Subject: One quadcopter for our duct experiments

Hello,

We are a small flight research group. On the bench we have measured what a duct does to a small rotor. Now we want to see it in flight. We need a radio-controlled quadcopter with a wooden body, ducts round the two front rotors and the two rear rotors open. We need one craft, and no more are planned.

We will also fly the bare frame. The body and its ducts must come off in ten minutes with hand tools and go back in the same place.

To match our bench data, it must use our 8 x 4.5 inch propellers (203 mm across, 5 mm bore), two of each hand. They pull up to 6.5 N each, and under that load no rotor axis should tilt by more than 1 degree. With the body on we need five minutes of hover and a level lift of at least 1.3 times the weight. Our chargers and leads are for 11.1 V lithium packs with XT60 plugs. We want to plug in from outside the body, with hands clear of the rotors. We also want to open the motors to put thermocouples on the windings.

Ready to fly, it should weigh under 1,250 g and fit a crate 600 x 600 mm inside and 160 mm high. We push it about the hall floor by hand, so it should roll. Our pilots land hard, and our loggers have shown 30 g. It flies indoors, in dry air up to 35 °C. If the radio link drops, the rotors must stop.

Cost matters moderately. This is a mid-priced research tool, and we would rather spend on the drives than on looks. How and where it is made is up to you.

Regards,
The rotor group

## Design

**Lift, with two rotors in ducts**

The propellers are given, so I start with what they can carry. At 11.1 V I expect 5.7 N each at 9,000 rpm. A plain duct may cost a quarter of that, which leaves 4.3 N at the front. In level flight the rear pair must throttle back to match, so usable lift is about 17 N. At 1.12 kg the craft weighs 11 N, which gives a ratio of about 1.5.

Ideal power for 5.7 N through a 203 mm disc is 49 W. At 65% efficiency that is 75 W, or 0.08 N m at 9,000 rpm. A 2208 outrunner gives 0.06 N m continuously and 0.09 N m at 10 A, where the controllers limit it. Hover needs about 0.05 N m at the ducted rotors, inside the continuous rating. Full lift is for short bursts. There is no gearing.

I estimate 13 A in hover. An 1,800 mAh pack used to 80% then lasts 1.44 / 13 x 60 = 6.6 minutes. The most the craft can draw is 40 A. The pack gives 54 A, the XT60 carries 60 A and the distribution board 50 A.

A complete bought motor would be cheaper, but not every one can be opened without damage. I buy the wound stators, magnets and bearings, and turn the base, cap, ring and shaft. Two 693ZZ bearings carry the 3 mm shaft, and a clip and shim pass the thrust into the lower one. With the bullet plugs parted, four M3 screws out and the clip off, the bell slides away and the windings are open.

**An H needs a backbone**

The rotors stand 316 mm apart fore and aft and 324 mm across. That leaves room for a body between the ducts and keeps the width at 544 mm.

An X frame would need arms of 226 mm from the middle, against 162 mm for an H. They would also cross the middle, where battery and boards belong, and run out through the body's sides. The H's arms leave at the ducts, where the low part of each side simply stops short of them. The body can then lift straight off.

The H pays for this in twist. When the craft yaws, one diagonal pulls and the other rests, so the front twists against the rear by 6.5 x 0.162 = 1.05 N m. A flat 2 mm floor, 144 mm wide and uncut, has a torsion constant of 144 x 2³ / 3 = 384 mm⁴. Over 216 mm, with a shear modulus of 3 GPa, it would turn 11 degrees.

So I build a keel: two cedar spars, 6 mm wide and 21.5 mm high, between the floor pan and a 1.5 mm top plate. Eight M2 studs clamp the spar ends between the pan and the end plates. In a 30 g landing, with all the mass taken at the middle, the moment is 165 N x 127 mm = 21 N m. The spars alone would see 23 MPa, about half of what cedar bears.

Pan, plates and arms are phenolic laminate, routed from sheet. Carbon is stiffer, but here depth gives the stiffness, and phenolic doesn't conduct under the boards.

Each arm is two 1.5 mm cheeks, 20 mm apart, with the phase wires between them. Tabs enter the end plates, and a slice of aluminium tube in the root takes eight M2 screws. The weakest section is at the tab reliefs, where 18.3 mm of depth is left. The moment there is 6.5 x 115 = 748 N mm and the stress about 4.5 MPa. The motor seat hangs on its tabs, 16 mm either side of the motor. From there to the screws the moment is 3.25 x 10.3 = 33.5 N mm, over 13.6 mm of width, which gives about 7 MPa. The arm's own slope at the motor is about 0.2 degrees.

**Ducts and a body that lifts off**

Each duct is a strip of 0.8 mm plywood, laser-cut, bent hot and glued at a long lap. It weighs about 25 g. A printed nylon ring with a 1.6 mm wall would weigh about 65 g, and there are two of them in the nose. The bore is 215.4 mm, and the tips clear it by 5.8 mm at the closest. Each duct leans 3 degrees, outer side up. Two crossed braces hold the top round, 13 mm above the propeller nut, and a ledge stiffens the root.

Balsa would make a lighter body, but this one is screwed on and off for every comparison, and balsa crushes at screws and housings. I use cedar, 5 mm thick, and rout the deck and sides down to 2.5 mm from inside between the joints. Two laser-cut plywood formers keep the sides square.

The body drops over two key blocks on the pan. Its housings have 0.1 mm of play on each side of a block, and the blocks sit off centre, so it fits one way only. Four screws from below and one through each side hold it. The propellers stay on, with the front pair turned fore and aft so that the ledges pass them.

For one craft I want no dies or moulds. Sheet parts are routed or laser-cut, strips and blocks sawn, round parts turned, and the stabiliser's case and lid and the socket holder printed in nylon.

**Battery, wires and wheels**

The 146 g pack lies in the keel at x = -82 and goes in from below. That balances the ducts: 146 x 82 = 12,000 g mm against roughly 90 x 158 = 14,200. I estimate the centre of mass about 4 mm ahead of the middle.

The XT60 socket sits under the left side, between the rotors. The plug's grip stands outside the body, about 45 mm in plan from the nearest blade circle. A lamp beside it shows that the craft is armed.

The main lead is 14 AWG and the four branches 18 AWG. Three 20 AWG phase wires enter each arm through a window and meet the motor's leads in bullet plugs. Two wires cross there for the anticlockwise rotors. The gyro stabiliser stands on foam in the middle of the keel, and its gain is set from below.

Toy-brick wheel sets are cheap and free-running. They hang on bricks whose studs bond into the pan. The craft rolls fore and aft only.

**Order of work**

Motors go into arms first. Studs, lower end plates and spars go on the pan, then the arms, upper plates and keel plate. Wheels, boards, wiring, battery and propellers follow, and the body comes last. Rotation and failsafe are checked before the propellers go on.

**What holds, what fails, and what is still to be shown**

- Crate: met, at 526 x 544 x 137 mm with the rotors turning, inside 600 x 600 x 160.
- Mass under 1,250 g: met on estimate, to be weighed. My budget was 945 g. The pieces add up to about 1,080 g, and wires add 20 to 40 g. Cedar and the keel are the price.
- Propellers, pack and plug type: met. The plug is reached from outside, between the blade circles and over 50 mm below the blades. The circles leave a gap of 316 - 203 = 113 mm, so a hand's clearance is still to be tried, with the craft disarmed.
- 6.5 N a rotor: met in arm and seat. Even tripled at holes and reliefs, the stresses above reach 21 MPa, against about 100 for the laminate.
- Axis within 1 degree: the arm alone takes 0.2. The whole frame is to be tested.
- Level lift of 1.3: about 1.5 expected, to be tested, since the duct loss is what you want to measure.
- Five minutes of hover: 6.6 expected, to be tested.
- 30 g landing: missed at the axles. Each of the eight ABS pins, 3.2 mm thick, takes 41 N at 6.2 mm, which gives 79 MPa, and ABS yields near 45. Each pair must become one steel axle right through its plate, since the 1.5 mm ABS wall can't hold a short pin. The rest is to be tested: I estimate about 50 MPa in the pan, and the bonded brick stacks are unproven.
- Body off in ten minutes: six screws, to be timed. Back in the same place: within 0.2 mm fore and aft at the key blocks, but not shown at the ducts, 258 mm ahead, where any turn in that play grows. Measure the tip gaps over several refits.
- Flying the bare frame: to be tested. Without the ducts and the deck's longer nose, the battery in its fixed well brings the centre of mass about 13 mm aft of the middle, (4 x 1,120 - 14,200 - 1,600) / 870, so the rear rotors carry about 54% of the weight.
- Rolling: met fore and aft, with 7.9 mm under the axle plates. Whether it must also turn on its wheels is a question for you. Motors that open: met, by the screws and clip above.
- Rotors stop on lost radio: the receiver has a failsafe, but the firmware that must obey it isn't part of this design yet. It must be settled first, then the stop tested.
- Air at 35 °C: to be tested. Even in 45 °C air I expect 93 °C at the stators in hover, but about 151 °C after a whole pack at the current limit. Run each drive on the bench with a thermocouple first. Before release, the winding's insulation must be shown to bear that heat, or the time at the limit cut.
- Cost: not costed. The turned motors are the dear part.

Some weak spots stay open. The battery well opens the keel's underside, so twist stays one of the softest motions, at an estimated 32 Hz, with arm sway at 25 to 30 Hz. The stabiliser's gain must be proved against both. There is no fuse, because a blown one would stop all four rotors in the air. That leaves a short in the leads unprotected, so I must ask you whether to add one rated above 40 A. Low voltage is handled only by the stabiliser's alarm and its easing down of the rotors.

design.py (build123d, millimetres) builds the pieces and their assembly, and ends with product, the parts list, where each made piece names the folder of its shop programs. Its other words: bodies: what moves as one, the first standing still; joins: how the copies of a body hold; joints: a tree, each at 0 in the pose drawn; rolls: how it runs on the floor; cables: drawn only; order: each copy with the way it comes from, and how far; show: about six seconds of the product at work; along: threaded on before the wire is fixed; in_place: wound, tied or threaded where it sits; yearly: how many are made in a year; spec: the ratings, loads, sizes and flows of such a product; drives: what moves each axis; balances: it walks, flies, swims or balances. Part 1 of 2:

FILE: design.py
from math import cos, radians, sin, sqrt, tan

from build123d import *


BASE = (Align.CENTER, Align.CENTER, Align.MIN)
HANG = (Align.CENTER, Align.CENTER, Align.MAX)
SIDES = (-1, 1)

# Rotor pattern: name, fore or aft, left or right, hand (1 is anticlockwise from above), propeller and bell angles at rest
ROTOR_X, ROTOR_Y = 158, 162
ROTORS = [("front left", 1, 1, -1, -38, 90), ("front right", 1, -1, 1, 2, 112), ("rear right", -1, -1, -1, -13, 85), ("rear left", -1, 1, 1, -10, 90)]

# Laminate frame
PLATE, PAN_T = 1.5, 2
PAN_TOP, ARM_W, ARM_H = 35.5, 20, 20
PAN_Z, ARM_Z = PAN_TOP - PAN_T, PAN_TOP + PLATE
SLOT_W, SLOT_ENDS, RELIEF_R, TAB_LEAD = 1.7, 0.6, 0.85, 0.4  # a slot's straight is shorter than its tab by SLOT_ENDS; tabs have reliefs and lead-ins
M2_HOLE, M3_HOLE, TAPPING_HOLE = 2.2, 3.2, 2.7
END_PLATE_W, END_PLATE_FLAT, END_PLATE_BORE = 100, 22, 26
END_HOLE_D, END_HOLE_R, POST_R = 9, 27, 41
CHEEK_ROOT, CHEEK_KNEE, CHEEK_TIP = 16, 54, 185
BELLY_AT, BELLY_DROP, BELLY_R, TIP_RISE, TIP_TOP, TIP_R, HORN_R = 88, 9, 20, 7, 22, 9, 2
ROOT_TABS, ROOT_TAB_L = (26, 42), 8
ROOT_AT, ROOT_L, ROOT_WALL, ROOT_PITCH = 45, 5, 3, 8  # a block in each arm's root is screwed to both cheeks and both end plates
WIRE_WINDOW, LONG_WINDOW = (60, 11, 14, 8), (90, 9, 30, 8)  # along, up, length, height
ARM_SPACERS = [(95, 17), (175, 12.5)]  # along, up
SEAT_TOP, SEAT_L, SEAT_BORE, SEAT_HOLE_AT = 20, 46, 8, 19.5
SEAT_TAB_AT, SEAT_TAB_L = 16, 6
DIP_L, DIP_DEPTH, DIP_R = 18, 2.2, 2  # the cheeks dip under the motor's foot
SPACER_D, SPACER_THREAD, SPACER_DRILL = 3.2, 6, 7.5
MOTOR_Z = ARM_Z + SEAT_TOP
WRAP_FROM, WRAP_TO, WRAP_T = 109, 133, 0.3  # the tape round each arm
PAN_L, PAN_W, PAN_R, HEAD_HOLE = 292, 144, 3, 5
PAN_BAYS = [(-72, -24, 38), (37, 72, 31)]  # cut from both edges for cooling air: aft end, fore end, the half width that is left
TONGUE_W, TONGUE_TIP = 18, ROTOR_X + ARM_W / 2  # the pan reaches under each root block

# Keel: two spars between the pan and a top plate make a box from one pair of arms to the other
SPAR_Y, SPAR_W, SPAR_H, SPAR_HALF = 23, 6, PLATE + ARM_H, 145
REBATE_FROM, REBATE_RUN = 115, 3  # over the lower end plates
KEEL_STUD_XS, KEEL_STUD_L = (125, 139), 33  # through pan, both end plates and spar; 4 mm stand out at each end for a locknut
KEEL_HALF, KEEL_Z = ROTOR_X - END_PLATE_W / 2 - 0.5, ARM_Z + ARM_H
KEEL_TOP = KEEL_Z + PLATE
KEEL_WINDOW_D, KEEL_WINDOW_XS = 24, (52, 88)  # the main lead rises through the first

# Shell
PLANK, STRIP = 5, 10
DECK_TOP, DECK_TAIL, DECK_NOSE, DECK_HALF = 106, -206, 236, 72.5
DECK_Z = DECK_TOP - PLANK
SIDE_Z, SIDE_HALF, STEP_H, SIDE_ROUND = 33, 146, 25, 4
SIDE_H = DECK_TOP - SIDE_Z
SIDE_LAND = 1  # the hollowed ends stop short of a feather edge
HOUSING = 2  # depth of the housings for formers and blocks
FORMER_X, FORMER_T, FORMER_FOOT, FORMER_LEG, FORMER_BAR, FORMER_R = 60, 3, 42, 10, 13, 15
BLOCK_L, BLOCK_W, BLOCK_H, BLOCK_PILOT = 12, 14, 9, 1.6
BLOCK_XS = (-14, 112)  # clear of the motor wires, which the shell passes on its way down
BLOCK_Y = DECK_HALF + HOUSING - BLOCK_W / 2
BLOCK_PLAY, HOUSING_MOUTH, SHELL_HOLE, KEY_HOLE = 0.2, 1.5, 3, 2.3
KEY_X = -100  # a screw through each side
KEY_L, KEY_PITCH, KEY_LEAD, KEY_DRILL = 22, 12, 1, 9  # it enters a block on the pan, which locates the shell and lets it on one way only
HOLLOW, HOLLOW_R, HOLLOW_RIM = 2.5, 8, 4  # deck and sides are hollowed from inside, since cedar is heavier than balsa
GROOVE_W = FORMER_T + 0.2
CORNER_MITRE, CORNER_HALF, END_MITRE, END_HALF = 60, 104.7, 23, 62  # half lengths along the middle of each strip

# Ducts
DUCT_D, DUCT_H, DUCT_WALL, DUCT_Z, DUCT_TILT = 217, 60, 0.8, 101.5, 3
DUCT_R = DUCT_D / 2 - DUCT_WALL
LAP_LEAVES, LAP_TURN, LAP_R, LAP_END, LAP_GLUE = 1.5, 10, 40, -54, 0.05  # the outer end climbs over the inner one
LAP_RISE = DUCT_WALL + LAP_GLUE
LAP_RAMP = (LAP_RISE + (DUCT_R - LAP_R) * (1 - cos(radians(LAP_TURN)))) / sin(radians(LAP_TURN))
LAP_LAND = (DUCT_R - LAP_R) * sin(radians(LAP_TURN)) - LAP_RAMP * cos(radians(LAP_TURN))
SCALLOP_R = DUCT_D / 2 + 0.1
SCALLOP_Y = ROTOR_Y - (DECK_TOP - DUCT_Z) * tan(radians(DUCT_TILT)) - 0.1
BRACE_L, HALF_LAP_W = 215.1, STRIP + 0.2
LEDGE_CHORD, LEDGE_HALF = 84, 66

# Motor, heights from its foot
CAN_D, CAN_BORE, CAN_Z, CAN_H = 28, 26, 7.5, 11.5
FOOT_D, FOOT_H, RIM_Z, RIM_TOP = 22, 0.5, 4.5, 7
FLOOR, DISH_D, COLLAR_D, TUBE_TOP, TUBE_BORE = 4.5, 22, 11.5, 21, 6.6
MOUNT_D = 16  # four M3, the usual pattern of 22 mm outrunners
BASE_VENT_D, BASE_VENT_R, LEAD_NOTCH_W = 3.2, 8, 7
STATOR_D, STATOR_BORE, STATOR_Z, STATOR_H, TEETH = 22, 10, 8.5, 8, 12
YOKE_D, TOOTH_W, SHOE_T, SLOT_MOUTH, COIL_W, COIL_END = 12.6, 1.6, 0.7, 1.4, 3.3, 2
TUBE_D = STATOR_BORE - 0.04
POLES, MAGNET_T, MAGNET_W = 14, 1.7, 4.2
POCKET_W, POCKET_H = MAGNET_W + 0.1, 2  # the cap's spigot has a pocket for each magnet
BEARING_BORE, BEARING_D, BEARING_W, BALL_D = 3, 8, 4, 1.6  # 693ZZ
SHIM_D, SHIM_T, CLIP_GROOVE, CLIP_D, CLIP_T = 4.5, 0.5, 2.3, 6, 0.6  # DIN 6799 2.3
BEARING_SEAT, CAP_SEAT, SPIGOT_D, EDGE = BEARING_D - 0.005, BEARING_BORE + 0.03, CAN_BORE + 0.07, 0.3  # press fits
JOURNAL = BEARING_BORE - 0.01  # it slides through the bearings by hand
SHOULDER_D, SHOULDER_T, END_FLOAT = 3.9, 0.5, 0.1  # the shaft's shoulder stops its press into the cap; a shim of 0.4, 0.5 or 0.6 sets the float
CAP_Z, CAP_RIM, CAP_SHOULDER, CAP_TOP, CAP_BOSS_D = STATOR_Z + STATOR_H - POCKET_H, 21, 25.5, 26.5, 11.6
CAP_BORE, CAP_WALL_TOP, CAP_CEILING_D, CAP_CEILING, CAP_LEAD = 23.6, 19.5, 16, TUBE_TOP + SHOULDER_T, 0.15
VENTS, VENT_IN, VENT_OUT, VENT_NARROW, VENT_WIDE, VENT_R = 5, 6.4, 11.6, 3.8, 9.4, 1.8
SHAFT_FOOT, SHAFT_TOP, SHAFT_SLIP = -2.5, 33, 0.02
SHAFT_FLAT, NOTCH_H = 1, 3  # the set screw stands in a notch, whose upper flank keeps the propeller on
GROOVE_TOP = -SHIM_T - END_FLOAT
GROOVE_FOOT = GROOVE_TOP - CLIP_T - 0.05
ADAPTER_D, ADAPTER_H, STUD_D, STUD_TOP, STUD_THREAD = 10, 5, 5, 17, 6.5  # M5 propeller seat
ADAPTER_REAM, ADAPTER_DRILL, SET_SCREW_D, SET_SCREW_L = 7, 7.6, 2.5, 4
SET_SCREW_Z = CAP_TOP + ADAPTER_H / 2
STUD_FLATS, WASHER_PLAY = 4, 0.2  # the washer is keyed to the stud, so the propeller's drag can't reach the nut
PROP_Z, PROP_HUB_D, PROP_HUB_H, WASHER_T = CAP_TOP + ADAPTER_H, 10.5, 6, 1
NUT_D, NUT_H, NUT_SKIRT, NUT_NOSE = 10, 13, 2.5, 1.6
NUT_THREAD, NUT_DRILL, NUT_POINT = 6.2, 7.5, 140  # a blunt drill leaves a floor under the tommy hole
TOMMY_D, TOMMY_Z = 2, 10.2  # drilled square through the plain blank, before the ogive is turned
NUT_OGIVE = ((NUT_D / 2) ** 2 + (NUT_H - NUT_NOSE - NUT_SKIRT) ** 2 - NUT_NOSE**2) / (NUT_D - 2 * NUT_NOSE)
# Blade of an 8 x 4.5 inch propeller: radius, leading edge (across, up), trailing edge (across, up), thickness
BLADE = [(3.5, 3, 4.6, -2.4, 1.2, 2.4), (12, 6.5, 5.4, -2.8, 0, 2.2), (21, 9.4, 6.3, -3, -0.6, 2), (30, 10.6, 6.6, -3.9, -1.1, 1.9),
         (40, 11.3, 6.4, -6, -1.6, 1.8), (50, 11.6, 5.9, -8, -1.6, 1.7), (60, 11.4, 5.4, -9.4, -1.2, 1.6), (70, 10.6, 4.9, -10, -0.5, 1.4),
         (80, 9.3, 4.6, -9.6, 0.2, 1.2), (88, 7.9, 4.3, -8.7, 0.8, 1.1), (94, 6.2, 4.1, -7.6, 1.3, 1), (98, 2.8, 3.6, -6.6, 1.7, 0.8), (101.3, -3, 2.6, -5.8, 2.1, 0.4)]

# Landing gear from toy bricks: 4.8 mm studs at 8 mm pitch
STUD_PITCH, BRICK_STUD_D, BRICK_STUD_H, BRICK_W, BRICK_H, TILE_H, BRICK_WALL = 8, 4.8, 1.8, 15.8, 9.6, 3.2, 1.5
WHEEL_X, WHEEL_SET_Y, TYRE_D, TYRE_W, HUB_D = 127, 60, 21, 12, 11
TREADS, TREAD_DEPTH, TREAD_GAP = 14, 0.8, 1.8
AXLE_D, AXLE_L, AXLE_BARB, AXLE_PLAY = 3.2, 7, 4, 0.2
AXLE_PLATE_Z = PAN_Z - 2 * BRICK_H - 2 * TILE_H
WHEEL_OFFSET = BRICK_W / 2 + AXLE_PLAY

# Electrics
TAPE = 1
BATTERY_X, BATTERY_L, BATTERY_W, BATTERY_H = -82, 105, 35, 21
BATTERY_PAD = 2
BATTERY_Z = KEEL_Z - BATTERY_PAD - BATTERY_H  # it lies inside the keel, and goes in from below
WELL_L, WELL_W, LEAD_BAY = BATTERY_L + 2, BATTERY_W + 4, (23, 24)
STRAP_XS, STRAP_W, STRAP_T, STRAP_SLOT = (-62, -96), 16, 1, 2.4
XT60_L, XT60_W, XT60_H, XT60_MATE, XT60_POLES, XT60_GRIP = 16, 15.6, 8, 8, 7.2, 16  # AMASS XT60
XT60_X, XT60_Y, XT60_Z = 20, DECK_HALF + PLANK, 28  # its mouth is under the left side, between the rotors
WAIST_AT, WAIST_L, WAIST_DEPTH = 12, 4, 0.6
HOLDER_WALL, HOLDER_PLAY, HOLDER_SCREW, LAMP_AT = 1.6, 0.2, (11.5, 12), 20
LAMP_D, LAMP_FLANGE, LAMP_FLANGE_H, LAMP_H, LAMP_LEGS = 3, 3.8, 1, 5.2, 4
MAIN_WIRE, BRANCH_WIRE, PHASE_WIRE, SIGNAL_WIRE = 3.5, 2.3, 1.8, 1.1  # silicone wire of 14, 18, 20 and 26 AWG
TIE_W, TIE_T = 2.5, 1
PDB_X, PDB_W, PDB_HOLES, PDB_LIFT, BOARD_T = KEEL_WINDOW_XS[0], 38, 30.5, 5, 1.6
PDB_Z = KEEL_TOP + PDB_LIFT
PDB_PADS = [(9, 8.5), (3, 13.5)]  # plus and minus of each branch, mirrored into its corner
PDB_MAIN = 4.5  # the main lead's poles, to each side of the middle
PDB_SENSE = (15.5, -4)  # the wire that takes the battery's voltage to the stabiliser
MAIN_HOLE, BRANCH_HOLE, SENSE_HOLE = 3, 1.7, 0.6
ESC_X, ESC_Y, ESC_L, ESC_W, ESC_T = 94, 46, 68, 26, 1.2
SLEEVE_L, SLEEVE_T, SLEEVE_ROOM = 56, 0.3, 8
ESC_Z = PAN_TOP + TAPE + SLEEVE_T
ESC_PAD_X, PHASE_PITCH, ESC_POWER_Y, ESC_SIGNAL_PITCH = 31, 8.4, 9, 3.6
PHASE_PLUG_AT, PHASE_PLUG_L, PHASE_PLUG_W, PHASE_PLUG_H, PHASE_PLUG_Z, BULLET_PITCH = 119, 20, 15, 5.5, 55.5, 4.5
PHASE_CROSS = 1  # of two phase wires that cross, one runs so much higher and the other so much lower
GYRO_L, GYRO_W, GYRO_SCREWS, GYRO_HOLE = 52, 38, (44, 30), TAPPING_HOLE
FOAM_X, FOAM_L = 12.5, 16
FOAM_T, CASE_WALL, CASE_GAP, CASE_R, CASE_POST, POST_D, POST_PILOT = 3, 1.6, 0.5, 4, 7, 7, 1.7
CASE_L, CASE_W, CASE_H = GYRO_L + 2 * (CASE_GAP + CASE_WALL), GYRO_W + 2 * (CASE_GAP + CASE_WALL), CASE_POST + BOARD_T
LID_H, LID_SEAT, LID_SINK, LIP_H, LID_GAP = 7, 1.6, 4.8, 1.2, 0.5
CASE_Z = KEEL_TOP + FOAM_T
GYRO_TOP = CASE_Z + CASE_H
PIN_PITCH, SOCKET_W, SOCKET_H, PLUG_H, SOCKET_FLOOR = 2.54, 5, 8, 12, 2  # keyed 2.54 mm servo connectors
PLUG_GRIP = 0.04
PH_PITCH, PH_L, PH_W, PH_H, PH_MATED, PH_OFFSET = 2, 7.9, 4.5, 6, 8, 0.55  # JST PH, 3 ways, for the alarm lead alone; the body stands PH_OFFSET beside its pins
PH_WALL, PH_FLOOR, PH_KEY, PH_LEAD, NAIL_ROOM = 0.5, 1.15, 3, 0.3, 1.5
SERVO_X, SERVO_Y, RADIO_SOCKET_X, ALARM_SOCKET = 9, 14.5, -21.5, (21.5, -5.5)
TRIMMER_AT, TRIMMER_HOLE = (0, -13), 4  # the gain is set from below, through keel and case
BUZZER_AT, BUZZER_HOLE = (19.5, 6), 4
RECEIVER_X, RECEIVER_L, RECEIVER_W, RECEIVER_H = -41.5, 34, 22, 11
RECEIVER_Z = KEEL_TOP + TAPE
AERIAL_D, AERIAL_L, AERIAL_TIPS = 2.4, 18, [(-140, -2), (-120, -3)]
AERIAL_ROOTS = (RECEIVER_X, RECEIVER_X - 5)
AERIAL_Z = KEEL_TOP + AERIAL_D / 2
AERIAL_WAYS = [[((-102, -42, 52), (-1, -0.2, 0)), ((-127, -35, 59.5), (-1, 1, 0.2))], [((-107, -38, 54), (-1, -0.1, 0.2)), ((-119, -27, 59.5), (-0.3, 1, 0.1))]]


def mirrored(x, y):
    return [(a * x, b * y) for a in SIDES for b in SIDES]


def polar(r, angle):
    return (r * cos(radians(angle)), r * sin(radians(angle)))


def corner(sketch, x, y):
    return sketch.vertices().sort_by_distance((x, y, 0))[0]


def drill_point(d, angle=118):
    """Height of a drill's cone."""
    return d / 2 / tan(radians(angle / 2))


def turned(points):
    """A solid of revolution about Z from its (radius, height) corners."""
    with BuildPart(mode=Mode.PRIVATE) as body:
        with BuildSketch(Plane.XZ):
            Polygon(*points, align=None)
        revolve(axis=Axis.Z)
    return body.part


def tapped_hole(d, core, thread, drilled, point=118):
    """A blind tapped hole that goes up from z = 0."""
    return turned([(0, 0), (d / 2, 0), (d / 2, thread), (core / 2, thread), (core / 2, drilled), (0, drilled + drill_point(core, point))])


def duct_place(side, end=1):
    """The middle of a duct's lower rim; its outer side rises."""
    return Pos(end * ROTOR_X, side * ROTOR_Y, DUCT_Z) * Rot(side * DUCT_TILT, 0, 0) * Pos(0, 0, -DUCT_H / 2)



def hollow_outlines(*corners):
    with BuildSketch(mode=Mode.PRIVATE) as hollows:
        for x0, y0, x1, y1 in corners:
            with Locations((x0, y0)):
                RectangleRounded(x1 - x0, y1 - y0, HOLLOW_R, align=Align.MIN)
    return hollows.sketch


def deck_hollows():
    """They leave full wood over the formers and strips, at the seam and round the scallops."""
    neck = SCALLOP_Y - SCALLOP_R - 2 * HOLLOW_RIM
    return hollow_outlines((DECK_TAIL + STRIP + HOLLOW_RIM, HOLLOW_RIM, -FORMER_X - HOLLOW_RIM, neck), (FORMER_X + HOLLOW_RIM, HOLLOW_RIM, DECK_NOSE - STRIP - HOLLOW_RIM, neck),
                           (HOLLOW_RIM - FORMER_X, HOLLOW_RIM, FORMER_X - HOLLOW_RIM, DECK_HALF - STRIP))


def mirror_image(part, plane):
    with BuildPart(mode=Mode.PRIVATE) as image:
        add(part)
        mirror(about=plane, mode=Mode.REPLACE)
    return image.part


def make_deck_plank():
    """The right one, lying on its upper face."""
    hollows = deck_hollows()
    with BuildPart() as plank:
        with BuildSketch():
            with Locations((DECK_TAIL, 0)):
                Rectangle(DECK_NOSE - DECK_TAIL, DECK_HALF, align=Align.MIN)
            with Locations([(end * ROTOR_X, SCALLOP_Y) for end in SIDES]):
                Circle(SCALLOP_R, mode=Mode.SUBTRACT)
        extrude(amount=PLANK)
        with BuildSketch(Plane.XY.offset(PLANK)):
            add(hollows)
        extrude(amount=-HOLLOW, mode=Mode.SUBTRACT)
    return plank.part


def make_left_deck_plank():
    return mirror_image(make_deck_plank(), Plane.XZ)


def side_end(up, out):
    """Half the length of a side between its ducts, so far above its lower edge and out from its inner face."""
    centre = ROTOR_Y - (SIDE_Z + up - DUCT_Z) * tan(radians(DUCT_TILT))
    return ROTOR_X - sqrt(SCALLOP_R**2 - ((centre - DECK_HALF - out) * cos(radians(DUCT_TILT))) ** 2)


def side_place(side):
    return Rot(0, 0, 90 + 90 * side) * Pos(0, -DECK_HALF, SIDE_Z) * Rot(90, 0, 0)


HOUSINGS = [(x, BLOCK_L + BLOCK_PLAY) for x in BLOCK_XS] + [(KEY_X, KEY_L + BLOCK_PLAY)]  # middle, width
HOUSING_H = PAN_TOP + BLOCK_H - SIDE_Z
SIDE_SCREW_Z = PAN_TOP + BLOCK_H / 2


def housing_outline(width):
    """Open to the side's lower edge, with a flared mouth and a relief in each corner."""
    half = width / 2
    with BuildSketch(mode=Mode.PRIVATE) as outline:
        Polygon((-half - HOUSING_MOUTH, 0), (half + HOUSING_MOUTH, 0), (half, HOUSING_MOUTH), (half, HOUSING_H), (-half, HOUSING_H), (-half, HOUSING_MOUTH), align=None)
        with Locations([(end * (half - GROOVE_W / 2), HOUSING_H) for end in SIDES]):
            Circle(GROOVE_W / 2)
    return outline.sketch


def side_hollow():
    half = FORMER_X - GROOVE_W / 2 - HOLLOW_RIM
    return hollow_outlines((-half, HOUSING_H + GROOVE_W / 2 + HOLLOW_RIM, half, DECK_Z - STRIP - SIDE_Z))


def make_side():
    """The right one, lying on its inner face. The upper part's ends are hollowed to the ducts; the step below reaches the arms."""
    groove_foot, groove_top = FORMER_FOOT - SIDE_Z, DECK_Z - STRIP - SIDE_Z
    housings, hollow = [Pos(x, 0) * housing_outline(width) for x, width in HOUSINGS], side_hollow()
    with BuildPart() as side:
        with BuildSketch():
            foot, top = side_end(STEP_H, SIDE_LAND), side_end(SIDE_H, SIDE_LAND)
            Polygon((-foot, STEP_H), (foot, STEP_H), (top, SIDE_H), (-top, SIDE_H), align=None)
        extrude(amount=PLANK)
        fillet(side.edges().filter_by(Axis.X).group_by(Axis.Z)[-1].sort_by(Axis.Y)[-1], SIDE_ROUND)
        with Locations([side_place(-1).inverse() * duct_place(-1, end) for end in SIDES]):
            Cylinder(SCALLOP_R, 4 * DUCT_H, mode=Mode.SUBTRACT)
        Box(2 * SIDE_HALF, STEP_H, PLANK, align=(Align.CENTER, Align.MIN, Align.MIN))
        with BuildSketch():  # housings
            with Locations([(end * FORMER_X, (groove_foot + groove_top) / 2) for end in SIDES]):
                SlotCenterToCenter(groove_top - groove_foot + 1, GROOVE_W, rotation=90)
            add(housings)
        extrude(amount=HOUSING, mode=Mode.SUBTRACT)
        with BuildSketch():
            add(hollow)
        extrude(amount=HOLLOW, mode=Mode.SUBTRACT)
        with Locations((KEY_X, SIDE_SCREW_Z - SIDE_Z)):
            Hole(TAPPING_HOLE / 2)
    return side.part


def make_left_side():
    return mirror_image(make_side(), Plane.YZ)


def mitred_strip(half, mitre):
    """Square strip along X, longer on its +Y face."""
    run = STRIP / 2 * tan(radians(mitre))
    with BuildPart() as strip:
        with BuildSketch():
            Polygon((-half + run, -STRIP / 2), (half - run, -STRIP / 2), (half + run, STRIP / 2), (-half - run, STRIP / 2), align=None)
        extrude(amount=STRIP / 2, both=True)
    return strip.part


def make_corner_strip():
    return mitred_strip(CORNER_HALF, CORNER_MITRE)


def make_end_strip():
    return mitred_strip(END_HALF, END_MITRE)


def make_former():
    half, high = DECK_HALF + HOUSING, DECK_Z - FORMER_FOOT
    with BuildPart() as former:
        with BuildSketch():
            Rectangle(2 * half, high - STRIP, align=(Align.CENTER, Align.MIN))
            Rectangle(2 * (DECK_HALF - STRIP), high, align=(Align.CENTER, Align.MIN))
            RectangleRounded(2 * (half - FORMER_LEG), 2 * (high - FORMER_BAR), FORMER_R, mode=Mode.SUBTRACT)
        extrude(amount=FORMER_T)
    return former.part


def make_fixing_block():
    with BuildPart() as block:
        Box(BLOCK_L, BLOCK_W, BLOCK_H, align=BASE)
        Hole(BLOCK_PILOT / 2)
    return block.part


def key_section():
    """Across the craft and up; the outer top edge leads into the side's housing."""
    half = BLOCK_W / 2
    return [(-half, 0), (half, 0), (half, BLOCK_H - KEY_LEAD), (half - KEY_LEAD, BLOCK_H), (-half, BLOCK_H)]


def make_key_block():
    pilot = turned([(0, 0), (BLOCK_PILOT / 2, 0), (BLOCK_PILOT / 2, KEY_DRILL), (0, KEY_DRILL + drill_point(BLOCK_PILOT))])
    with BuildPart() as block:
        with BuildSketch(Plane.YZ):
            Polygon(*key_section(), align=None)
        extrude(amount=KEY_L / 2, both=True)
        with GridLocations(KEY_PITCH, 0, 2, 1):
            Hole(BLOCK_PILOT / 2)
        with Locations(Pos(0, BLOCK_W / 2, BLOCK_H / 2) * Rot(90, 0, 0)):
            add(pilot, mode=Mode.SUBTRACT)
    return block.part


def make_duct_ring():
    """One strip wound a little more than a turn, its outer end lapped over the inner one."""
    lap_start = LAP_LEAVES - LAP_TURN
    with BuildPart() as ring:
        with BuildSketch():
            with BuildLine():
                ends = []
                for out in (0, DUCT_WALL):
                    r = DUCT_R + out
                    hoop = ThreePointArc(polar(r, lap_start), polar(r, 180), polar(r, LAP_LEAVES))
                    ramp = PolarLine(hoop @ 1, LAP_RAMP, LAP_LEAVES - 90)
                    knee = JernArc(ramp @ 1, ramp % 1, LAP_R + out, -LAP_TURN)
                    land = Line(knee @ 1, polar(r + LAP_RISE, lap_start))
                    RadiusArc(land @ 1, polar(r + LAP_RISE, LAP_END), r + LAP_RISE)
                    ends.append((hoop @ 0, polar(r + LAP_RISE, LAP_END)))
                for inner, outer in zip(*ends):
                    Line(inner, outer)
            make_face()
        extrude(amount=DUCT_H, dir=(0, 0, 1))
    return ring.part


def make_brace():
    with BuildPart() as brace:
        Box(BRACE_L, STRIP, STRIP)
        Box(HALF_LAP_W, STRIP, STRIP / 2, align=BASE, mode=Mode.SUBTRACT)
    return brace.part


def make_ledge():
    """The segment that stiffens a duct's root."""
    with BuildPart() as ledge:
        with BuildSketch():
            Circle(DUCT_R - LAP_GLUE)
            with Locations((0, LEDGE_CHORD)):
                Rectangle(2 * LEDGE_HALF, DUCT_R, align=(Align.CENTER, Align.MIN), mode=Mode.INTERSECT)
        extrude(amount=PLANK)
    return ledge.part



def end_plate_outline():
    half, flat = END_PLATE_W / 2, END_PLATE_FLAT / 2
    with BuildSketch(mode=Mode.PRIVATE) as outline:
        Polygon((half, -flat), (half, flat), (flat, half), (-flat, half), (-half, flat), (-half, -flat), (-flat, -half), (flat, -half), align=None)
        Circle(END_PLATE_BORE / 2, mode=Mode.SUBTRACT)
        with PolarLocations(END_HOLE_R, 4):
            Circle(END_HOLE_D / 2, mode=Mode.SUBTRACT)
        with PolarLocations(POST_R, 2):
            Circle(M2_HOLE / 2, mode=Mode.SUBTRACT)
        with Locations(mirrored(ROOT_PITCH / 2, ROOT_AT) + [spot for x in KEEL_STUD_XS for spot in mirrored(ROTOR_X - x, SPAR_Y)]):
            Circle(M2_HOLE / 2, mode=Mode.SUBTRACT)
        with Locations([spot for tab in ROOT_TABS for spot in mirrored((ARM_W + PLATE) / 2, tab)]):
            SlotCenterToCenter(ROOT_TAB_L - SLOT_ENDS, SLOT_W, rotation=90, mode=Mode.SUBTRACT)
    return outline.sketch


def make_end_plate():
    outline = end_plate_outline()
    with BuildPart() as plate:
        with BuildSketch():
            add(outline)
        extrude(amount=PLATE)
    return plate.part


def make_lower_end_plate():
    """Its inner side is toward +X."""
    outline = end_plate_outline()
    with BuildPart() as plate:
        with BuildSketch() as notched:
            add(outline)
            with Locations((ROTOR_X + BATTERY_X, 0)):  # the end of the battery's well
                RectangleRounded(WELL_L, WELL_W, PAN_R, mode=Mode.SUBTRACT)
            fillet(notched.vertices().group_by(Axis.X)[-1], 1)
        extrude(amount=PLATE)
    return plate.part


ROOT_SCREWS = [(ROOT_AT, (ARM_H + side * ROOT_PITCH) / 2) for side in SIDES]  # along, up


def make_arm_cheek():
    """X runs out from the middle of the end plates, Y up from the lower plate."""
    with BuildPart() as cheek:
        with BuildSketch() as outline:
            Polygon((CHEEK_ROOT, 0), (CHEEK_KNEE, 0), (BELLY_AT, -BELLY_DROP), (CHEEK_TIP, TIP_RISE), (CHEEK_TIP, TIP_TOP),
                    (ROTOR_Y - SEAT_L / 2, TIP_TOP), (CHEEK_KNEE, ARM_H), (CHEEK_ROOT, ARM_H), align=None)
            fillet([corner(outline, BELLY_AT, -BELLY_DROP), corner(outline, CHEEK_KNEE, 0)], BELLY_R)
            fillet(corner(outline, CHEEK_TIP, TIP_RISE), TIP_R)
            fillet(corner(outline, CHEEK_TIP, TIP_TOP), HORN_R)
            with Locations([(tab, ARM_H / 2) for tab in ROOT_TABS]):
                Rectangle(ROOT_TAB_L, ARM_H + 2 * PLATE)
                with GridLocations(ROOT_TAB_L + 2 * RELIEF_R, ARM_H, 2, 2):
                    Circle(RELIEF_R, mode=Mode.SUBTRACT)
            chamfer([corner(outline, tab + x, ARM_H / 2 + y) for tab in ROOT_TABS for x, y in mirrored(ROOT_TAB_L / 2, ARM_H / 2 + PLATE)], TAB_LEAD)
            with Locations((ROTOR_Y, TIP_TOP)):
                RectangleRounded(DIP_L, 2 * DIP_DEPTH, DIP_R, mode=Mode.SUBTRACT)
            for along, up, length, height in (WIRE_WINDOW, LONG_WINDOW):
                with Locations((along, up)):
                    SlotOverall(length, height, mode=Mode.SUBTRACT)
            with Locations([(ROTOR_Y + end * SEAT_TAB_AT, SEAT_TOP - PLATE / 2) for end in SIDES]):
                SlotCenterToCenter(SEAT_TAB_L - SLOT_ENDS, SLOT_W, mode=Mode.SUBTRACT)
            with Locations(ARM_SPACERS + ROOT_SCREWS):
                Circle(M2_HOLE / 2, mode=Mode.SUBTRACT)
        extrude(amount=PLATE)
    return cheek.part


def make_motor_seat():
    with BuildPart() as seat:
        with BuildSketch():
            Rectangle(SEAT_L, ARM_W)
            with GridLocations(2 * SEAT_TAB_AT, 0, 2, 1):
                Rectangle(SEAT_TAB_L, ARM_W + 2 * PLATE)
                with GridLocations(SEAT_TAB_L + 2 * RELIEF_R, ARM_W, 2, 2):
                    Circle(RELIEF_R, mode=Mode.SUBTRACT)
            Circle(SEAT_BORE / 2, mode=Mode.SUBTRACT)
            with PolarLocations(MOUNT_D / 2, 4, 45):
                Circle(M3_HOLE / 2, mode=Mode.SUBTRACT)
            with PolarLocations(BASE_VENT_R, 2):
                Circle(BASE_VENT_D / 2, mode=Mode.SUBTRACT)
            with PolarLocations(SEAT_HOLE_AT, 2):
                Circle(M2_HOLE / 2, mode=Mode.SUBTRACT)
        extrude(amount=PLATE)
    return seat.part


def make_root_block():
    """A slice of square tube, with two M2 holes in each wall."""
    with BuildPart() as block:
        Box(ARM_W, ARM_H, ROOT_L)
        Box(ARM_W - 2 * ROOT_WALL, ARM_H - 2 * ROOT_WALL, ROOT_L, mode=Mode.SUBTRACT)
        for wall in (Plane.XZ, Plane.YZ):
            with Locations(wall), GridLocations(ROOT_PITCH, 0, 2, 1):
                Cylinder(2 / 2, ARM_W, mode=Mode.SUBTRACT)
    return block.part


def make_arm_tape():
    """Wound round both cheeks; X runs out along the arm, Z up from the lower plate."""
    def lower(along):
        return -BELLY_DROP + (TIP_RISE + BELLY_DROP) * (along - BELLY_AT) / (CHEEK_TIP - BELLY_AT)

    def upper(along):
        return ARM_H + (TIP_TOP - ARM_H) * (along - CHEEK_KNEE) / (ROTOR_Y - SEAT_L / 2 - CHEEK_KNEE)

    with BuildPart() as wrap:
        for out, mode in ((WRAP_T, Mode.ADD), (0, Mode.SUBTRACT)):
            with BuildSketch(Plane.XZ):
                Polygon((WRAP_FROM, lower(WRAP_FROM) - out), (WRAP_TO, lower(WRAP_TO) - out), (WRAP_TO, upper(WRAP_TO) + out), (WRAP_FROM, upper(WRAP_FROM) + out), align=None)
            extrude(amount=ARM_W / 2 + PLATE + out, both=True, mode=mode)
    return wrap.part


KEEL_STUD_SPOTS = [spot for x in KEEL_STUD_XS for spot in mirrored(x, SPAR_Y)]
ROOT_SPOTS = [(end * ROTOR_X + s * ROOT_PITCH / 2, side * ROOT_AT) for _, end, side, *_ in ROTORS for s in SIDES]
PDB_SPOTS = [(PDB_X + x, y) for x, y in mirrored(PDB_HOLES / 2, PDB_HOLES / 2)]
BLOCK_SPOTS = [(x, side * BLOCK_Y) for side in SIDES for x in BLOCK_XS]
KEY_SPOTS = [(KEY_X + s * KEY_PITCH / 2, side * BLOCK_Y) for side in SIDES for s in SIDES]
HOLDER_SPOTS = [(XT60_X + s * HOLDER_SCREW[1], XT60_Y - HOLDER_SCREW[0]) for s in SIDES]
WHEEL_SETS = mirrored(WHEEL_X, WHEEL_SET_Y)
TIE_SPOTS = [(0, side * ESC_Y + s * (BRANCH_WIRE + TIE_T / 2)) for side in SIDES for s in SIDES]


def make_floor_pan():
    with BuildPart() as pan:
        with BuildSketch() as outline:
            Rectangle(PAN_L, PAN_W)
            with GridLocations(0, END_PLATE_W - TONGUE_W, 1, 2):
                Rectangle(2 * TONGUE_TIP, TONGUE_W)
            for aft, fore, waist in PAN_BAYS:
                with Locations([((aft + fore) / 2, side * PAN_W / 2) for side in SIDES]):
                    Rectangle(fore - aft, PAN_W - 2 * waist, mode=Mode.SUBTRACT)
            with Locations((BATTERY_X, 0)):
                Rectangle(WELL_L, WELL_W, mode=Mode.SUBTRACT)
            with Locations((BATTERY_X + (WELL_L + LEAD_BAY[0]) / 2, 0)):
                Rectangle(*LEAD_BAY, mode=Mode.SUBTRACT)
            fillet(outline.vertices(), PAN_R)
            with Locations(KEEL_STUD_SPOTS + ROOT_SPOTS):
                Circle(M2_HOLE / 2, mode=Mode.SUBTRACT)
            with Locations(KEY_SPOTS + HOLDER_SPOTS):
                Circle(KEY_HOLE / 2, mode=Mode.SUBTRACT)
            with Locations(BLOCK_SPOTS + TIE_SPOTS):
                Circle(SHELL_HOLE / 2, mode=Mode.SUBTRACT)
            with Locations(PDB_SPOTS + [TRIMMER_AT]):  # for a driver
                Circle(HEAD_HOLE / 2, mode=Mode.SUBTRACT)
            with Locations(WHEEL_SETS), GridLocations(STUD_PITCH, STUD_PITCH, 2, 2):
                Circle(HEAD_HOLE / 2, mode=Mode.SUBTRACT)
            with Locations([(x, 0) for x in KEEL_WINDOW_XS]):
                Circle(KEEL_WINDOW_D / 2, mode=Mode.SUBTRACT)
        extrude(amount=PAN_T)
    return pan.part


def make_keel_spar():
    """Lies on its side, with Y up from the pan."""
    half = [(REBATE_FROM - REBATE_RUN, 0), (REBATE_FROM, PLATE), (SPAR_HALF, PLATE), (SPAR_HALF, SPAR_H)]
    with BuildPart() as spar:
        with BuildSketch():
            Polygon(*half, *[(-x, y) for x, y in reversed(half)], align=None)
        extrude(amount=SPAR_W)
        with BuildSketch(Plane.XZ):
            with Locations([(end * x, SPAR_W / 2) for x in KEEL_STUD_XS for end in SIDES]):
                Circle(M2_HOLE / 2)
        extrude(amount=-SPAR_H, mode=Mode.SUBTRACT)
    return spar.part


def make_keel_plate():
    with BuildPart() as plate:
        with BuildSketch():
            RectangleRounded(2 * KEEL_HALF, 2 * SPAR_Y + SPAR_W, PAN_R)
            with Locations(PDB_SPOTS):
                Circle(M2_HOLE / 2, mode=Mode.SUBTRACT)
            with Locations(TRIMMER_AT):
                Circle(HEAD_HOLE / 2, mode=Mode.SUBTRACT)
            with Locations([(x, side * (BATTERY_W / 2 + STRAP_T)) for x in STRAP_XS for side in SIDES]):
                SlotCenterToCenter(STRAP_W, STRAP_SLOT, mode=Mode.SUBTRACT)
            with Locations([(x, 0) for x in KEEL_WINDOW_XS]):
                Circle(KEEL_WINDOW_D / 2, mode=Mode.SUBTRACT)
        extrude(amount=PLATE)
    return plate.part


def make_spacer():
    """Tapped M2 at both ends: across the arms, and upright between the end plates."""
    hole = tapped_hole(2, 1.6, SPACER_THREAD, SPACER_DRILL)
    with BuildPart() as spacer:
        Cylinder(SPACER_D / 2, ARM_W, align=BASE)
        with Locations(Pos(), Pos(0, 0, ARM_W) * Rot(180, 0, 0)):
            add(hole, mode=Mode.SUBTRACT)
    return spacer.part


# ---- Motor. Base, cap, ring and shaft have their origin on the axis, at the level of the motor's foot

def make_motor_base():
    seat, bore, tube = BEARING_SEAT / 2, TUBE_BORE / 2, TUBE_D / 2
    with BuildPart() as base:
        with BuildSketch(Plane.XZ):
            Polygon((seat + EDGE, 0), (FOOT_D / 2, 0), (FOOT_D / 2, FOOT_H), (CAN_D / 2, RIM_Z), (CAN_D / 2, RIM_TOP), (COLLAR_D / 2, RIM_TOP),
                    (COLLAR_D / 2, STATOR_Z), (tube, STATOR_Z), (tube, TUBE_TOP - EDGE), (tube - EDGE, TUBE_TOP), (seat + EDGE, TUBE_TOP), (seat, TUBE_TOP - EDGE),
                    (seat, TUBE_TOP - BEARING_W), (bore, TUBE_TOP - BEARING_W), (bore, BEARING_W), (seat, BEARING_W), (seat, EDGE), align=None)
        revolve(axis=Axis.Z)
        with BuildSketch(Plane.XY.offset(FLOOR)):
            Circle(DISH_D / 2)
            Circle(COLLAR_D / 2, mode=Mode.SUBTRACT)
        extrude(amount=RIM_TOP - FLOOR, mode=Mode.SUBTRACT)
        with Locations((-BASE_VENT_R, 0, FLOOR)):
            Box(CAN_D / 2, LEAD_NOTCH_W, RIM_TOP, align=(Align.MAX, Align.CENTER, Align.MIN), mode=Mode.SUBTRACT)
        with PolarLocations(MOUNT_D / 2, 4, 45):
            Cylinder(3 / 2, FLOOR, align=BASE, mode=Mode.SUBTRACT)
        with PolarLocations(BASE_VENT_R, 4):
            Cylinder(BASE_VENT_D / 2, FLOOR, align=BASE, mode=Mode.SUBTRACT)
    return base.part


def vent_outline():
    with BuildSketch(mode=Mode.PRIVATE) as vent:
        Polygon((VENT_IN, -VENT_NARROW / 2), (VENT_OUT, -VENT_WIDE / 2), (VENT_OUT, VENT_WIDE / 2), (VENT_IN, VENT_NARROW / 2), align=None)
        fillet(vent.vertices(), VENT_R)
    return vent.sketch


def make_rotor_cap():
    spigot, bore, ring_top, vent = SPIGOT_D / 2, BEARING_BORE / 2, CAN_Z + CAN_H, vent_outline()
    with BuildPart() as cap:
        with BuildSketch(Plane.XZ):
            Polygon((CAP_BORE / 2, CAP_Z), (spigot - EDGE, CAP_Z), (spigot, CAP_Z + EDGE), (spigot, ring_top), (CAN_D / 2, ring_top), (CAN_D / 2, CAP_RIM),
                    (CAP_BOSS_D / 2, CAP_SHOULDER), (CAP_BOSS_D / 2, CAP_TOP), (bore, CAP_TOP), (bore, CAP_CEILING + CAP_LEAD), (bore + CAP_LEAD, CAP_CEILING),
                    (CAP_CEILING_D / 2, CAP_CEILING), (CAP_BORE / 2, CAP_WALL_TOP), align=None)
        revolve(axis=Axis.Z)
        with BuildSketch(Plane.XY.offset(CAP_WALL_TOP)):
            with PolarLocations(0, VENTS):
                add(vent)
        extrude(amount=CAP_TOP - CAP_WALL_TOP, mode=Mode.SUBTRACT)
        with Locations((0, 0, CAP_Z)), PolarLocations(CAN_BORE / 2, POLES):
            Box(2 * MAGNET_T + 1, POCKET_W, POCKET_H, align=BASE, mode=Mode.SUBTRACT)
    return cap.part


def make_rotor_ring():
    with BuildPart() as ring:
        with BuildSketch(Plane.XY.offset(CAN_Z)):
            Circle(CAN_D / 2)
            Circle(CAN_BORE / 2, mode=Mode.SUBTRACT)
        extrude(amount=CAN_H)
        chamfer(ring.edges().filter_by(GeomType.CIRCLE).group_by(Axis.Z)[-1].sort_by(SortBy.RADIUS)[0], EDGE)
    return ring.part


def make_motor_shaft():
    journal, seat, nose = JOURNAL / 2, CAP_SEAT / 2, (BEARING_BORE - SHAFT_SLIP) / 2
    with BuildPart() as shaft:
        with BuildSketch(Plane.XZ):
            Polygon((0, SHAFT_FOOT), (journal - EDGE, SHAFT_FOOT), (journal, SHAFT_FOOT + EDGE), (journal, GROOVE_FOOT), (CLIP_GROOVE / 2, GROOVE_FOOT),
                    (CLIP_GROOVE / 2, GROOVE_TOP), (journal, GROOVE_TOP), (journal, TUBE_TOP), (SHOULDER_D / 2, TUBE_TOP), (SHOULDER_D / 2, CAP_CEILING),
                    (seat, CAP_CEILING), (seat, CAP_TOP), (nose, CAP_TOP), (nose, SHAFT_TOP - EDGE), (nose - EDGE, SHAFT_TOP), (0, SHAFT_TOP), align=None)
        revolve(axis=Axis.Z)
        with Locations((SHAFT_FLAT, 0, SET_SCREW_Z)):
            Box(BEARING_BORE, BEARING_BORE, NOTCH_H, align=(Align.MIN, Align.CENTER, Align.CENTER), mode=Mode.SUBTRACT)
    return shaft.part


def make_prop_adapter():
    """Its origin is the middle of the face that lies on the cap."""
    collar, stud, bore, drill = ADAPTER_D / 2, STUD_D / 2, BEARING_BORE / 2, BEARING_BORE / 2 - 0.1
    with BuildPart() as adapter:
        with BuildSketch(Plane.XZ):
            Polygon((bore + EDGE, 0), (collar - EDGE, 0), (collar, EDGE), (collar, ADAPTER_H - EDGE), (collar - EDGE, ADAPTER_H), (stud, ADAPTER_H),
                    (stud, STUD_TOP - 2 * EDGE), (stud - 2 * EDGE, STUD_TOP), (0, STUD_TOP), (0, ADAPTER_DRILL + drill_point(2 * drill)), (drill, ADAPTER_DRILL),
                    (drill, ADAPTER_REAM), (bore, ADAPTER_REAM), (bore, EDGE), align=None)
        revolve(axis=Axis.Z)
        with BuildSketch(Plane.YZ):
            with Locations((0, ADAPTER_H / 2)):
                Circle(SET_SCREW_D / 2)
        extrude(amount=collar, mode=Mode.SUBTRACT)
        with Locations((0, 0, STUD_TOP)), PolarLocations(STUD_FLATS / 2, 2):
            Box(STUD_D, STUD_D, STUD_THREAD, align=(Align.MIN, Align.CENTER, Align.MAX), mode=Mode.SUBTRACT)
    return adapter.part


def make_prop_washer():
    with BuildPart() as keyed:
        with BuildSketch():
            Circle(NUT_D / 2)
        extrude(amount=WASHER_T)
        with BuildSketch():
            Circle((STUD_D + WASHER_PLAY) / 2)
            Rectangle(STUD_FLATS + WASHER_PLAY, NUT_D, mode=Mode.INTERSECT)
        extrude(amount=WASHER_T, mode=Mode.SUBTRACT)
    return keyed.part


def nut_shoulder():
    """Where the bullet nut's ogive meets its nose radius."""
    share = NUT_OGIVE / (NUT_OGIVE - NUT_NOSE)
    return (NUT_D / 2 - NUT_OGIVE) * (1 - share), NUT_SKIRT + (NUT_H - NUT_NOSE - NUT_SKIRT) * share


def make_bullet_nut():
    hole = tapped_hole(STUD_D, 4.2, NUT_THREAD, NUT_DRILL, NUT_POINT)
    with BuildPart() as nut:
        with BuildSketch(Plane.XZ):
            with BuildLine():
                Polyline((0, NUT_H), (0, 0), (NUT_D / 2, 0), (NUT_D / 2, NUT_SKIRT))
                RadiusArc((NUT_D / 2, NUT_SKIRT), nut_shoulder(), -NUT_OGIVE)
                RadiusArc(nut_shoulder(), (0, NUT_H), -NUT_NOSE)
            make_face()
        revolve(axis=Axis.Z)
        add(hole, mode=Mode.SUBTRACT)
        with Locations((0, 0, TOMMY_Z)):
            Cylinder(TOMMY_D / 2, NUT_D, rotation=(0, 90, 0), mode=Mode.SUBTRACT)
    return nut.part


# ---- Bought parts of the drive

def make_stator_core():
    with BuildPart() as core:
        with BuildSketch(Plane.XY.offset(STATOR_Z)):
            Circle(STATOR_D / 2)
            Circle(STATOR_D / 2 - SHOE_T, mode=Mode.SUBTRACT)
            with PolarLocations(STATOR_D / 2, TEETH, 180 / TEETH):
                Rectangle(4 * SHOE_T, SLOT_MOUTH, mode=Mode.SUBTRACT)
            with PolarLocations(0, TEETH):
                Rectangle((STATOR_D - SHOE_T) / 2, TOOTH_W, align=(Align.MIN, Align.CENTER))
            Circle(YOKE_D / 2)
            Circle(STATOR_BORE / 2, mode=Mode.SUBTRACT)
        extrude(amount=STATOR_H)
    return core.part


def make_stator_winding():
    inner, outer = YOKE_D / 2 + 0.1, STATOR_D / 2 - SHOE_T - 0.2
    with BuildPart(mode=Mode.PRIVATE) as coil:
        with BuildSketch(Plane.YZ.offset(inner)):
            with Locations((0, STATOR_Z + STATOR_H / 2)):
                SlotOverall(STATOR_H + 2 * COIL_END, COIL_W, rotation=90)
                Rectangle(TOOTH_W, STATOR_H, mode=Mode.SUBTRACT)
        extrude(amount=outer - inner)
    with BuildPart() as winding:
        with BuildSketch(Plane.XY.offset(STATOR_Z - COIL_END - 0.4)):  # the links from coil to coil
            Circle(outer - 1)
            Circle(inner + 1, mode=Mode.SUBTRACT)
        extrude(amount=1)
        with PolarLocations(0, TEETH):
            add(coil.part)
    return winding.part

def make_magnet():
    back = CAN_BORE / 2 - 0.03
    with BuildPart() as magnet:
        with BuildSketch(Plane.XY.offset(STATOR_Z)):
            Circle(back)
            Circle(back - MAGNET_T, mode=Mode.SUBTRACT)
            Rectangle(CAN_D, MAGNET_W, align=(Align.MIN, Align.CENTER), mode=Mode.INTERSECT)
        extrude(amount=STATOR_H)
    return magnet.part


def washer(bore, outside, thickness):
    with BuildPart() as ring:
        Cylinder(outside / 2, thickness, align=BASE)
        Hole(bore / 2)
    return ring.part


def ball_track(play=0):
    with BuildPart(mode=Mode.PRIVATE) as track:
        with Locations((0, 0, BEARING_W / 2)):
            Torus((BEARING_BORE + BEARING_D) / 4, BALL_D / 2 + play)
    return track.part


def make_bearing_inner():  # with its balls and their cage as one ring
    balls = ball_track()
    with BuildPart() as ring:
        Cylinder(SHIM_D / 2, BEARING_W, align=BASE)
        add(balls)
        Hole(BEARING_BORE / 2)
    return ring.part


def make_bearing_outer():
    """The outer ring with its two shields."""
    raceway = ball_track(0.03)
    with BuildPart() as ring:
        Cylinder(BEARING_D / 2, BEARING_W, align=BASE)
        Hole(SHIM_D / 2 + 0.1)
        with Locations((0, 0, 0), (0, 0, BEARING_W)):
            Cylinder(TUBE_BORE / 2, 0.6, mode=Mode.SUBTRACT)
        add(raceway, mode=Mode.SUBTRACT)
    return ring.part


def make_shim():
    return washer(BEARING_BORE + 0.1, SHIM_D, SHIM_T)


def make_circlip():
    with BuildPart() as clip:
        with BuildSketch():
            Circle(CLIP_D / 2)
            Circle(CLIP_GROOVE / 2, mode=Mode.SUBTRACT)
            Polygon((0, -0.97), (0, 0.97), (-1, 0.97), (-CLIP_D / 2, 1.3), (-CLIP_D / 2, -1.3), (-1, -0.97), align=None, mode=Mode.SUBTRACT)
        extrude(amount=CLIP_T)
    return clip.part


def propeller(hand):
    """Two lofted blades on a hub; hand 1 turns anticlockwise from above."""
    with BuildPart(mode=Mode.PRIVATE) as blade:
        for radius, nose_y, nose_z, tail_y, tail_z, thick in BLADE:
            nose, tail = Vector(hand * nose_y, nose_z), Vector(hand * tail_y, tail_z)
            chord = tail - nose
            up = Vector(chord.Y, -chord.X).normalized() * hand * thick
            with BuildSketch(Plane.YZ.offset(radius)):
                with BuildLine():
                    for rises in ((0.5, 0.8, 0.62, 0.08), (-0.22, -0.2, -0.03, -0.08)):
                        add(Edge.make_spline([nose] + [nose + chord * along + up * rise for along, rise in zip((0.08, 0.33, 0.68, 1), rises)], parameters=[0, 0.15, 0.4, 0.7, 1]))
                    Line(tail + up * 0.08, tail - up * 0.08)
                make_face()
        loft()
    with BuildPart() as prop:
        Cylinder(PROP_HUB_D / 2, PROP_HUB_H, align=BASE)
        with PolarLocations(0, 2):
            add(blade.part)
        Hole(STUD_D / 2 + 0.03)
    return prop.part


def make_cw_propeller():
    return propeller(-1)


def make_ccw_propeller():
    return propeller(1)


# ---- Landing gear, bought

def toy_brick(height):
    with BuildPart(mode=Mode.PRIVATE) as brick:
        Box(BRICK_W, BRICK_W, height, align=BASE)
        Box(BRICK_W - 2 * BRICK_WALL, BRICK_W - 2 * BRICK_WALL, height - 1, align=BASE, mode=Mode.SUBTRACT)
        Cylinder(STUD_PITCH / sqrt(2) - BRICK_STUD_D / 2, height - 1, align=BASE)
        Cylinder(BRICK_STUD_D / 2, height - 1, align=BASE, mode=Mode.SUBTRACT)
        with Locations((0, 0, height)), GridLocations(STUD_PITCH, STUD_PITCH, 2, 2):
            Cylinder(BRICK_STUD_D / 2, BRICK_STUD_H, align=BASE)
    return brick.part


def make_brick():
    return toy_brick(BRICK_H)


def make_brick_plate():
    return toy_brick(TILE_H)


def make_axle_plate():
    plate, face = toy_brick(TILE_H), BRICK_W / 2
    pin = turned([(0, face - BRICK_WALL), (AXLE_D / 2, face - BRICK_WALL), (AXLE_D / 2, face + AXLE_L), (AXLE_BARB / 2, face + AXLE_L), (AXLE_D / 2, face + AXLE_L + 1), (0, face + AXLE_L + 1)])
    with BuildPart() as holder:
        add(plate)
        with Locations([Pos(0, 0, TYRE_D / 2 - AXLE_PLATE_Z) * Rot(90 * side, 0, 0) for side in SIDES]):
            add(pin)
        with Locations((0, 0, TILE_H)):  # the plate above lies flat on it
            Box(BRICK_W, BRICK_W, BRICK_STUD_H, align=BASE, mode=Mode.SUBTRACT)
            with GridLocations(STUD_PITCH, STUD_PITCH, 2, 2):
                Cylinder(BRICK_STUD_D / 2, BRICK_STUD_H, align=BASE)
    return holder.part


def make_wheel_hub():
    bore, barb, rim, catch = (AXLE_D + AXLE_PLAY) / 2, AXLE_BARB / 2 + AXLE_PLAY, HUB_D / 2, AXLE_L - 2 * AXLE_PLAY
    return turned([(bore, 0), (rim, 0), (rim, TYRE_W), (rim - 0.8, TYRE_W), (rim - 0.8, TYRE_W - 0.6), (0, TYRE_W - 0.6), (0, catch + 2), (barb, catch + 2), (barb, catch), (bore, catch)])


def make_tyre():
    with BuildPart() as tyre:
        Cylinder(TYRE_D / 2, TYRE_W, align=BASE)
        chamfer(tyre.edges().filter_by(GeomType.CIRCLE), 1.2)
        Hole(HUB_D / 2)
        for row in (0, 1):  # two staggered rows of tread
            with Locations((0, 0, row * (TYRE_W / 2 + 0.5))), PolarLocations(TYRE_D / 2, TREADS, row * 180 / TREADS):
                Box(2 * TREAD_DEPTH, TREAD_GAP, TYRE_W / 2 - 0.5, align=BASE, mode=Mode.SUBTRACT)
    return tyre.part


# ---- Electrics

GYRO_SPOTS = mirrored(GYRO_SCREWS[0] / 2, GYRO_SCREWS[1] / 2)
SERVO_SPOTS = [(end * SERVO_X, side * SERVO_Y) for _, end, side, *_ in ROTORS]


def pad(length, width, height, radius=1):
    with BuildPart() as block:
        with BuildSketch():
            RectangleRounded(length, width, radius)
        extrude(amount=height)
    return block.part


def make_speed_controller():
    return pad(ESC_L, ESC_W, ESC_T)


def make_distribution_board():
    with BuildPart() as board:
        with BuildSketch():
            RectangleRounded(PDB_W, PDB_W, 2)
            with GridLocations(PDB_HOLES, PDB_HOLES, 2, 2):
                Circle(M2_HOLE / 2, mode=Mode.SUBTRACT)
            with GridLocations(0, 2 * PDB_MAIN, 1, 2):
                Circle(MAIN_HOLE / 2, mode=Mode.SUBTRACT)
            with Locations([spot for branch in PDB_PADS for spot in mirrored(*branch)]):
                Circle(BRANCH_HOLE / 2, mode=Mode.SUBTRACT)
            with Locations(PDB_SENSE):
                Circle(SENSE_HOLE / 2, mode=Mode.SUBTRACT)
        extrude(amount=BOARD_T)
    return board.part


def make_stabiliser_board():
    with BuildPart() as board:
        with BuildSketch():
            RectangleRounded(GYRO_L, GYRO_W, 2)
            with Locations(GYRO_SPOTS):
                Circle(GYRO_HOLE / 2, mode=Mode.SUBTRACT)
        extrude(amount=BOARD_T)
    return board.part


def make_stabiliser_case():
    with BuildPart() as case:
        with BuildSketch():
            RectangleRounded(CASE_L, CASE_W, CASE_R)
        extrude(amount=CASE_H + LIP_H)
        with BuildSketch(Plane.XY.offset(CASE_WALL)):
            RectangleRounded(CASE_L - 2 * CASE_WALL, CASE_W - 2 * CASE_WALL, CASE_R - CASE_WALL)
        extrude(amount=CASE_H, mode=Mode.SUBTRACT)
        with Locations(GYRO_SPOTS):
            Cylinder(POST_D / 2, CASE_POST, align=BASE)
        with Locations(GYRO_SPOTS):
            Hole(POST_PILOT / 2)
        with Locations(TRIMMER_AT):
            Hole(TRIMMER_HOLE / 2)
    return case.part


def socket_length(ways):
    return (ways + 1) * PIN_PITCH


def make_stabiliser_lid():
    """Its origin lies on the board, which its four posts clamp."""
    with BuildPart() as lid:
        with BuildSketch(Plane.XY.offset(LIP_H + LID_GAP)):
            RectangleRounded(CASE_L, CASE_W, CASE_R)
        extrude(amount=LID_H - LIP_H - LID_GAP)
        chamfer(lid.edges().group_by(Axis.Z)[-1], 0.8)
        with BuildSketch():
            RectangleRounded(CASE_L - 2 * CASE_WALL, CASE_W - 2 * CASE_WALL, CASE_R - CASE_WALL)
        extrude(amount=LID_H - CASE_WALL, mode=Mode.SUBTRACT)
        with Locations(GYRO_SPOTS):
            Cylinder(POST_D / 2, LID_H - CASE_WALL, align=BASE)
        with Locations([(x, y, LID_H) for x, y in GYRO_SPOTS]):
            CounterBoreHole(TAPPING_HOLE / 2, LID_SINK / 2, LID_H - LID_SEAT)
        with BuildSketch(Plane.XY.offset(LID_H)):
            with Locations(SERVO_SPOTS):
                Rectangle(socket_length(3) + 1, SOCKET_W + 1)
            with Locations((RADIO_SOCKET_X, 0)):
                Rectangle(SOCKET_W + 1, socket_length(6) + 1)
            with Locations((ALARM_SOCKET[0] + PH_OFFSET, ALARM_SOCKET[1])):
                Rectangle(PH_W + 1, PH_L + 2 * NAIL_ROOM)
            with Locations(BUZZER_AT):
                Circle(BUZZER_HOLE / 2)
        extrude(amount=-CASE_WALL, mode=Mode.SUBTRACT)
    return lid.part


def plug_outline(ways, grip=0):
    """A row of contacts with one key."""
    with BuildSketch(mode=Mode.PRIVATE) as outline:
        Rectangle(ways * PIN_PITCH + 0.4 + grip, PIN_PITCH + grip)
        with Locations((-PIN_PITCH, PIN_PITCH / 2)):
            Rectangle(1, 1)
    return outline.sketch


def socket(ways):
    outline = plug_outline(ways)
    with BuildPart() as shroud:
        Box(socket_length(ways), SOCKET_W, SOCKET_H, align=BASE)
        with BuildSketch(Plane.XY.offset(SOCKET_FLOOR)):
            add(outline)
        extrude(amount=SOCKET_H, mode=Mode.SUBTRACT)
    return shroud.part


def plug(ways):
    outline = plug_outline(ways, PLUG_GRIP)
    with BuildPart() as housing:
        with BuildSketch(Plane.XY.offset(SOCKET_FLOOR)):
            add(outline)
        extrude(amount=PLUG_H)
    return housing.part


def make_servo_socket():
    return socket(3)


def make_servo_plug():
    return plug(3)


def make_radio_socket():
    return socket(6)


def make_radio_plug():
    return plug(6)


def alarm_outline(grip=0):
    """The JST PH plug's nose; its key runs in a gap in the socket's wall."""
    with BuildSketch(mode=Mode.PRIVATE) as outline:
        Rectangle(PH_L - 2 * PH_WALL + grip, PH_W - 2 * PH_WALL + grip)
        Rectangle(PH_KEY, PH_W / 2, align=(Align.CENTER, Align.MIN))
    return outline.sketch


def make_alarm_socket():
    mouth = alarm_outline()
    with BuildPart() as shroud:
        Box(PH_L, PH_W, PH_H, align=BASE)
        with BuildSketch(Plane.XY.offset(PH_FLOOR)):
            add(mouth)
        extrude(amount=PH_H, mode=Mode.SUBTRACT)
    return shroud.part


def make_alarm_plug():
    nose = alarm_outline(PLUG_GRIP)
    with BuildPart() as housing:
        with BuildSketch(Plane.XY.offset(PH_FLOOR)):
            add(nose)
        extrude(amount=PH_MATED - PH_FLOOR)
        chamfer(housing.edges().group_by(Axis.Z)[0], PH_LEAD)
        with Locations((0, 0, PH_MATED)):  # the flange that it is pulled by
            Box(PH_L, PH_W, (PH_MATED - PH_H) / 2, align=HANG)
    return housing.part


def make_controller_sleeve():
    """Shrunk on the board, whose underside is its origin."""
    with BuildPart() as sleeve:
        with BuildSketch(Plane.YZ) as section:
            Rectangle(ESC_W, ESC_T + SLEEVE_ROOM, align=(Align.CENTER, Align.MIN))
            fillet(section.vertices().group_by(Axis.Y)[-1], 3)
            room = section.sketch_local
            offset(amount=SLEEVE_T)
            add(room, mode=Mode.SUBTRACT)
        extrude(amount=SLEEVE_L / 2, both=True)
    return sleeve.part


def make_mounting_tape():
    return pad(RECEIVER_L - 4, RECEIVER_W - 2, TAPE)


def make_foam_pad():
    return pad(FOAM_L, GYRO_W - 4, FOAM_T)


def make_battery_pad():
    return pad(BATTERY_L - 4, BATTERY_W - 5, BATTERY_PAD)


def make_receiver():
    mouth = plug_outline(6)
    with BuildPart() as receiver:
        Box(RECEIVER_L, RECEIVER_W, RECEIVER_H, align=BASE)
        fillet(receiver.edges().filter_by(Axis.Z), 2)
        chamfer(receiver.edges().group_by(Axis.Z)[-1], 0.8)
        with BuildSketch(Plane.XY.offset(RECEIVER_H)):
            with Locations((0, RECEIVER_W / 2 - SOCKET_W)):
                add(mouth)
        extrude(amount=SOCKET_FLOOR - SOCKET_H, mode=Mode.SUBTRACT)
    return receiver.part


def make_aerial_tip():
    with BuildPart() as tip:
        Cylinder(AERIAL_D / 2, AERIAL_L, align=BASE)
        with Locations((0, AERIAL_D / 2, 0)):  # the tape that holds it down
            Box(2 * AERIAL_D, 0.4, AERIAL_L, align=(Align.CENTER, Align.MAX, Align.MIN))
    return tip.part


def make_battery():
    with BuildPart() as battery:
        Box(BATTERY_L, BATTERY_W, BATTERY_H, align=BASE)
        fillet(battery.edges().filter_by(Axis.X), 2)
    return battery.part
